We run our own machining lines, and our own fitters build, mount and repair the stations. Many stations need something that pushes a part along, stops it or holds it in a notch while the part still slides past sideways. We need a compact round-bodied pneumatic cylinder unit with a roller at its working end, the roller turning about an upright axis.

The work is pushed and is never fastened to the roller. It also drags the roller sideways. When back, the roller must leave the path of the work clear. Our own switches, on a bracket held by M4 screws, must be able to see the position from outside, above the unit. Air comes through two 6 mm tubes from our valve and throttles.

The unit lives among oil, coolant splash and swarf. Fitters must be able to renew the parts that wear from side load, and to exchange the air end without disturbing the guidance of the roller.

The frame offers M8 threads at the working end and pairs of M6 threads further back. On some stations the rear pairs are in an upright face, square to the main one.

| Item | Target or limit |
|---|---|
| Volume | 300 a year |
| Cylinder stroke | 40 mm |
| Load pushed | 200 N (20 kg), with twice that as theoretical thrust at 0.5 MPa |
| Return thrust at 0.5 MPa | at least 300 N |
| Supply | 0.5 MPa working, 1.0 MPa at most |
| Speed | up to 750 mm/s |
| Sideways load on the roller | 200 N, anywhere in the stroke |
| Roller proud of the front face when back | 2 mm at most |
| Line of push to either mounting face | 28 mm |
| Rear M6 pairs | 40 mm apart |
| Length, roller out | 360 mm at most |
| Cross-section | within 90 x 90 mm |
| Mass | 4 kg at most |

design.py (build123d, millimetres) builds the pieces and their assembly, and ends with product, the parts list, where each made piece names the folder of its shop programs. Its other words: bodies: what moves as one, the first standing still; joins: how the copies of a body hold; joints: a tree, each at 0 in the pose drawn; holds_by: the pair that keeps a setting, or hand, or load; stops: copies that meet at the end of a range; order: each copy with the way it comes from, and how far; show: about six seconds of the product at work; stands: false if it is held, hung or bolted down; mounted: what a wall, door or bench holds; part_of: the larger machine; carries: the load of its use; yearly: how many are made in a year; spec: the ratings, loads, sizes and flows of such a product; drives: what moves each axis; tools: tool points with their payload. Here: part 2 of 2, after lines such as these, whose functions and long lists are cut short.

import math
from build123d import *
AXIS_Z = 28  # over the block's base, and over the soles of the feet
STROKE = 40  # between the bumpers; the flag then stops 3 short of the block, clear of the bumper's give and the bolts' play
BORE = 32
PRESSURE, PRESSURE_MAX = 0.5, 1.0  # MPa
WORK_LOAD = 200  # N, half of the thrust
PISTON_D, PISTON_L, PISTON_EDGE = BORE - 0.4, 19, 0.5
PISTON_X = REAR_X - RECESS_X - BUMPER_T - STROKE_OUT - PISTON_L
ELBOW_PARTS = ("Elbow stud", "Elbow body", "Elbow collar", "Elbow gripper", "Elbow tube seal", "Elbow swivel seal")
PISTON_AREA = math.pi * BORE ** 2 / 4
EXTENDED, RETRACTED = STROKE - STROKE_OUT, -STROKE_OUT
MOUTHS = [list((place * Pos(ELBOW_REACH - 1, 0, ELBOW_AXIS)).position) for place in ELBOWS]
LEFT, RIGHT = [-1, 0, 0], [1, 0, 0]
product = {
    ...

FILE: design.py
    "order": [
        {"group": "guide", "steps": [
            {"put": ["Guide block-1"]},
            {"put": ["Guide bush-1"], "from": LEFT, "travel": 45},
            {"put": ["Short guide bush-1"], "from": RIGHT, "travel": 75}]},
        {"group": "front end", "steps": [
            {"put": ["Front cover-1"]},
            {"put": ["Rod bush-1"], "from": RIGHT, "travel": 30},
            {"put": ["Bumper-1"], "from": RIGHT, "travel": 10}]},
        {"group": "rear end", "steps": [
            {"put": ["Rear cover-1"]},
            {"put": ["Bumper-2"], "from": LEFT, "travel": 10}]},
        {"group": "piston rod", "steps": [
            {"put": ["Rod-1"]},
            {"put": ["Piston-1"], "from": RIGHT, "travel": 25},
            {"put": ["Piston seal-1"], "from": LEFT, "travel": 110},
            {"put": ["Wear ring-1"], "from": RIGHT, "travel": 12}]},
        {"group": "roller", "steps": [
            {"put": ["Roller-1", "Roller hub-1"]},
            {"put": ["Roller shim-1"], "from": [0, 0, -1], "travel": 5},  # a dab of grease holds each shim on the hub
            {"put": ["Roller shim-2"], "from": [0, 0, 1], "travel": 5}]},
        {"group": "plunger", "steps": [
            {"put": ["Plunger-1"]},
            {"put": ["@roller"], "from": LEFT, "travel": 30},
            {"put": ["Roller pin-1"], "from": [0, 0, 1], "travel": 28},
            {"put": ["Pin circlip-1"], "from": [0, 0, -1], "travel": 8}]},
        {"group": "cylinder", "steps": [
            {"put": ["Tube-1"]},
            {"put": ["@piston rod"], "from": LEFT, "travel": 50},
            {"put": ["@front end"], "from": LEFT, "travel": 90},
            {"put": ["@rear end"], "from": RIGHT, "travel": 15},
            {"put": ["Rod seal-1"], "from": LEFT, "travel": 60},
            {"put": ["Seal retainer-1"], "from": LEFT, "travel": 55},
            {"put": ["Retaining ring-1"], "from": LEFT, "travel": 55},
            {"put": ["Front foot-1"], "from": LEFT, "travel": 65},
            {"put": ["Mounting nut-1"], "from": LEFT, "travel": 65},
            {"put": ["Rear foot-1"], "from": RIGHT, "travel": 42},
            {"put": ["Mounting nut-2"], "from": RIGHT, "travel": 15},
            *[{"put": [f"{part}-{n}" for part in ELBOW_PARTS], "from": [0, -1, 0], "travel": 15} for n in (1, 2)],
            {"put": ["Rod nut-1"], "from": LEFT, "travel": 25},
            {"put": ["Flag-1"], "from": LEFT, "travel": 20},
            {"put": ["Coupling-1"], "from": LEFT, "travel": 15},
            {"put": ["@plunger"], "from": [0, 0, -1], "travel": 35}]},
        {"put": ["@guide"]},
        {"put": ["@cylinder"], "from": RIGHT, "travel": 160},
        {"put": ["Guide screw-1"], "from": [0, 0, -1], "travel": 20},
    ],
    "show": [
        {"move": {"stroke": RETRACTED}, "seconds": 0.8},
        {"move": {"stroke": EXTENDED}, "seconds": 1},
        {"move": {"roller": 720}, "seconds": 1.4},  # the passing work turns it
        {"move": {"stroke": RETRACTED}, "seconds": 1},
        {"move": {"stroke": EXTENDED}, "seconds": 1},
        {"move": {"stroke": 0}, "seconds": 0.8},
    ],
    "carries": [{"on": ["Roller-1"], "newtons": WORK_LOAD, "way": [0, 1, 0]}],
    "stands": False,
    "mounted": ["Guide block-1", "Front foot-1", "Rear foot-1"],  # turned a quarter about its rod, the cylinder stands on the block's own plane
    "part_of": "machine tool",
    "spec": {
        "size": [304, 79, 69],
        "grams": 3000,
        "mates": [["Front foot-1", "holes 40"], ["Rear foot-1", "holes 40"]],
        "work": [{"drive": "stroke", "by": "fluid", "out": "stroke", "travel": STROKE, "newtons": WORK_LOAD, "rated": round(PRESSURE * PISTON_AREA)}],
        "loads": [{"in": "Tube-1", "bar": 10 * PRESSURE_MAX}, {"on": "Roller-1", "newtons": round(PRESSURE_MAX * PISTON_AREA), "way": RIGHT}],
        "flows": [
            {"of": "air", "bar": 10 * PRESSURE_MAX, "in": MOUTHS[0], "out": [PISTON_X - 5, 0, AXIS_Z + BORE / 3], "bore": 3},
            {"of": "air", "bar": 10 * PRESSURE_MAX, "in": MOUTHS[1], "out": [PISTON_X + PISTON_L + 5, 0, AXIS_Z + BORE / 3], "bore": 3},
        ],
    },
}
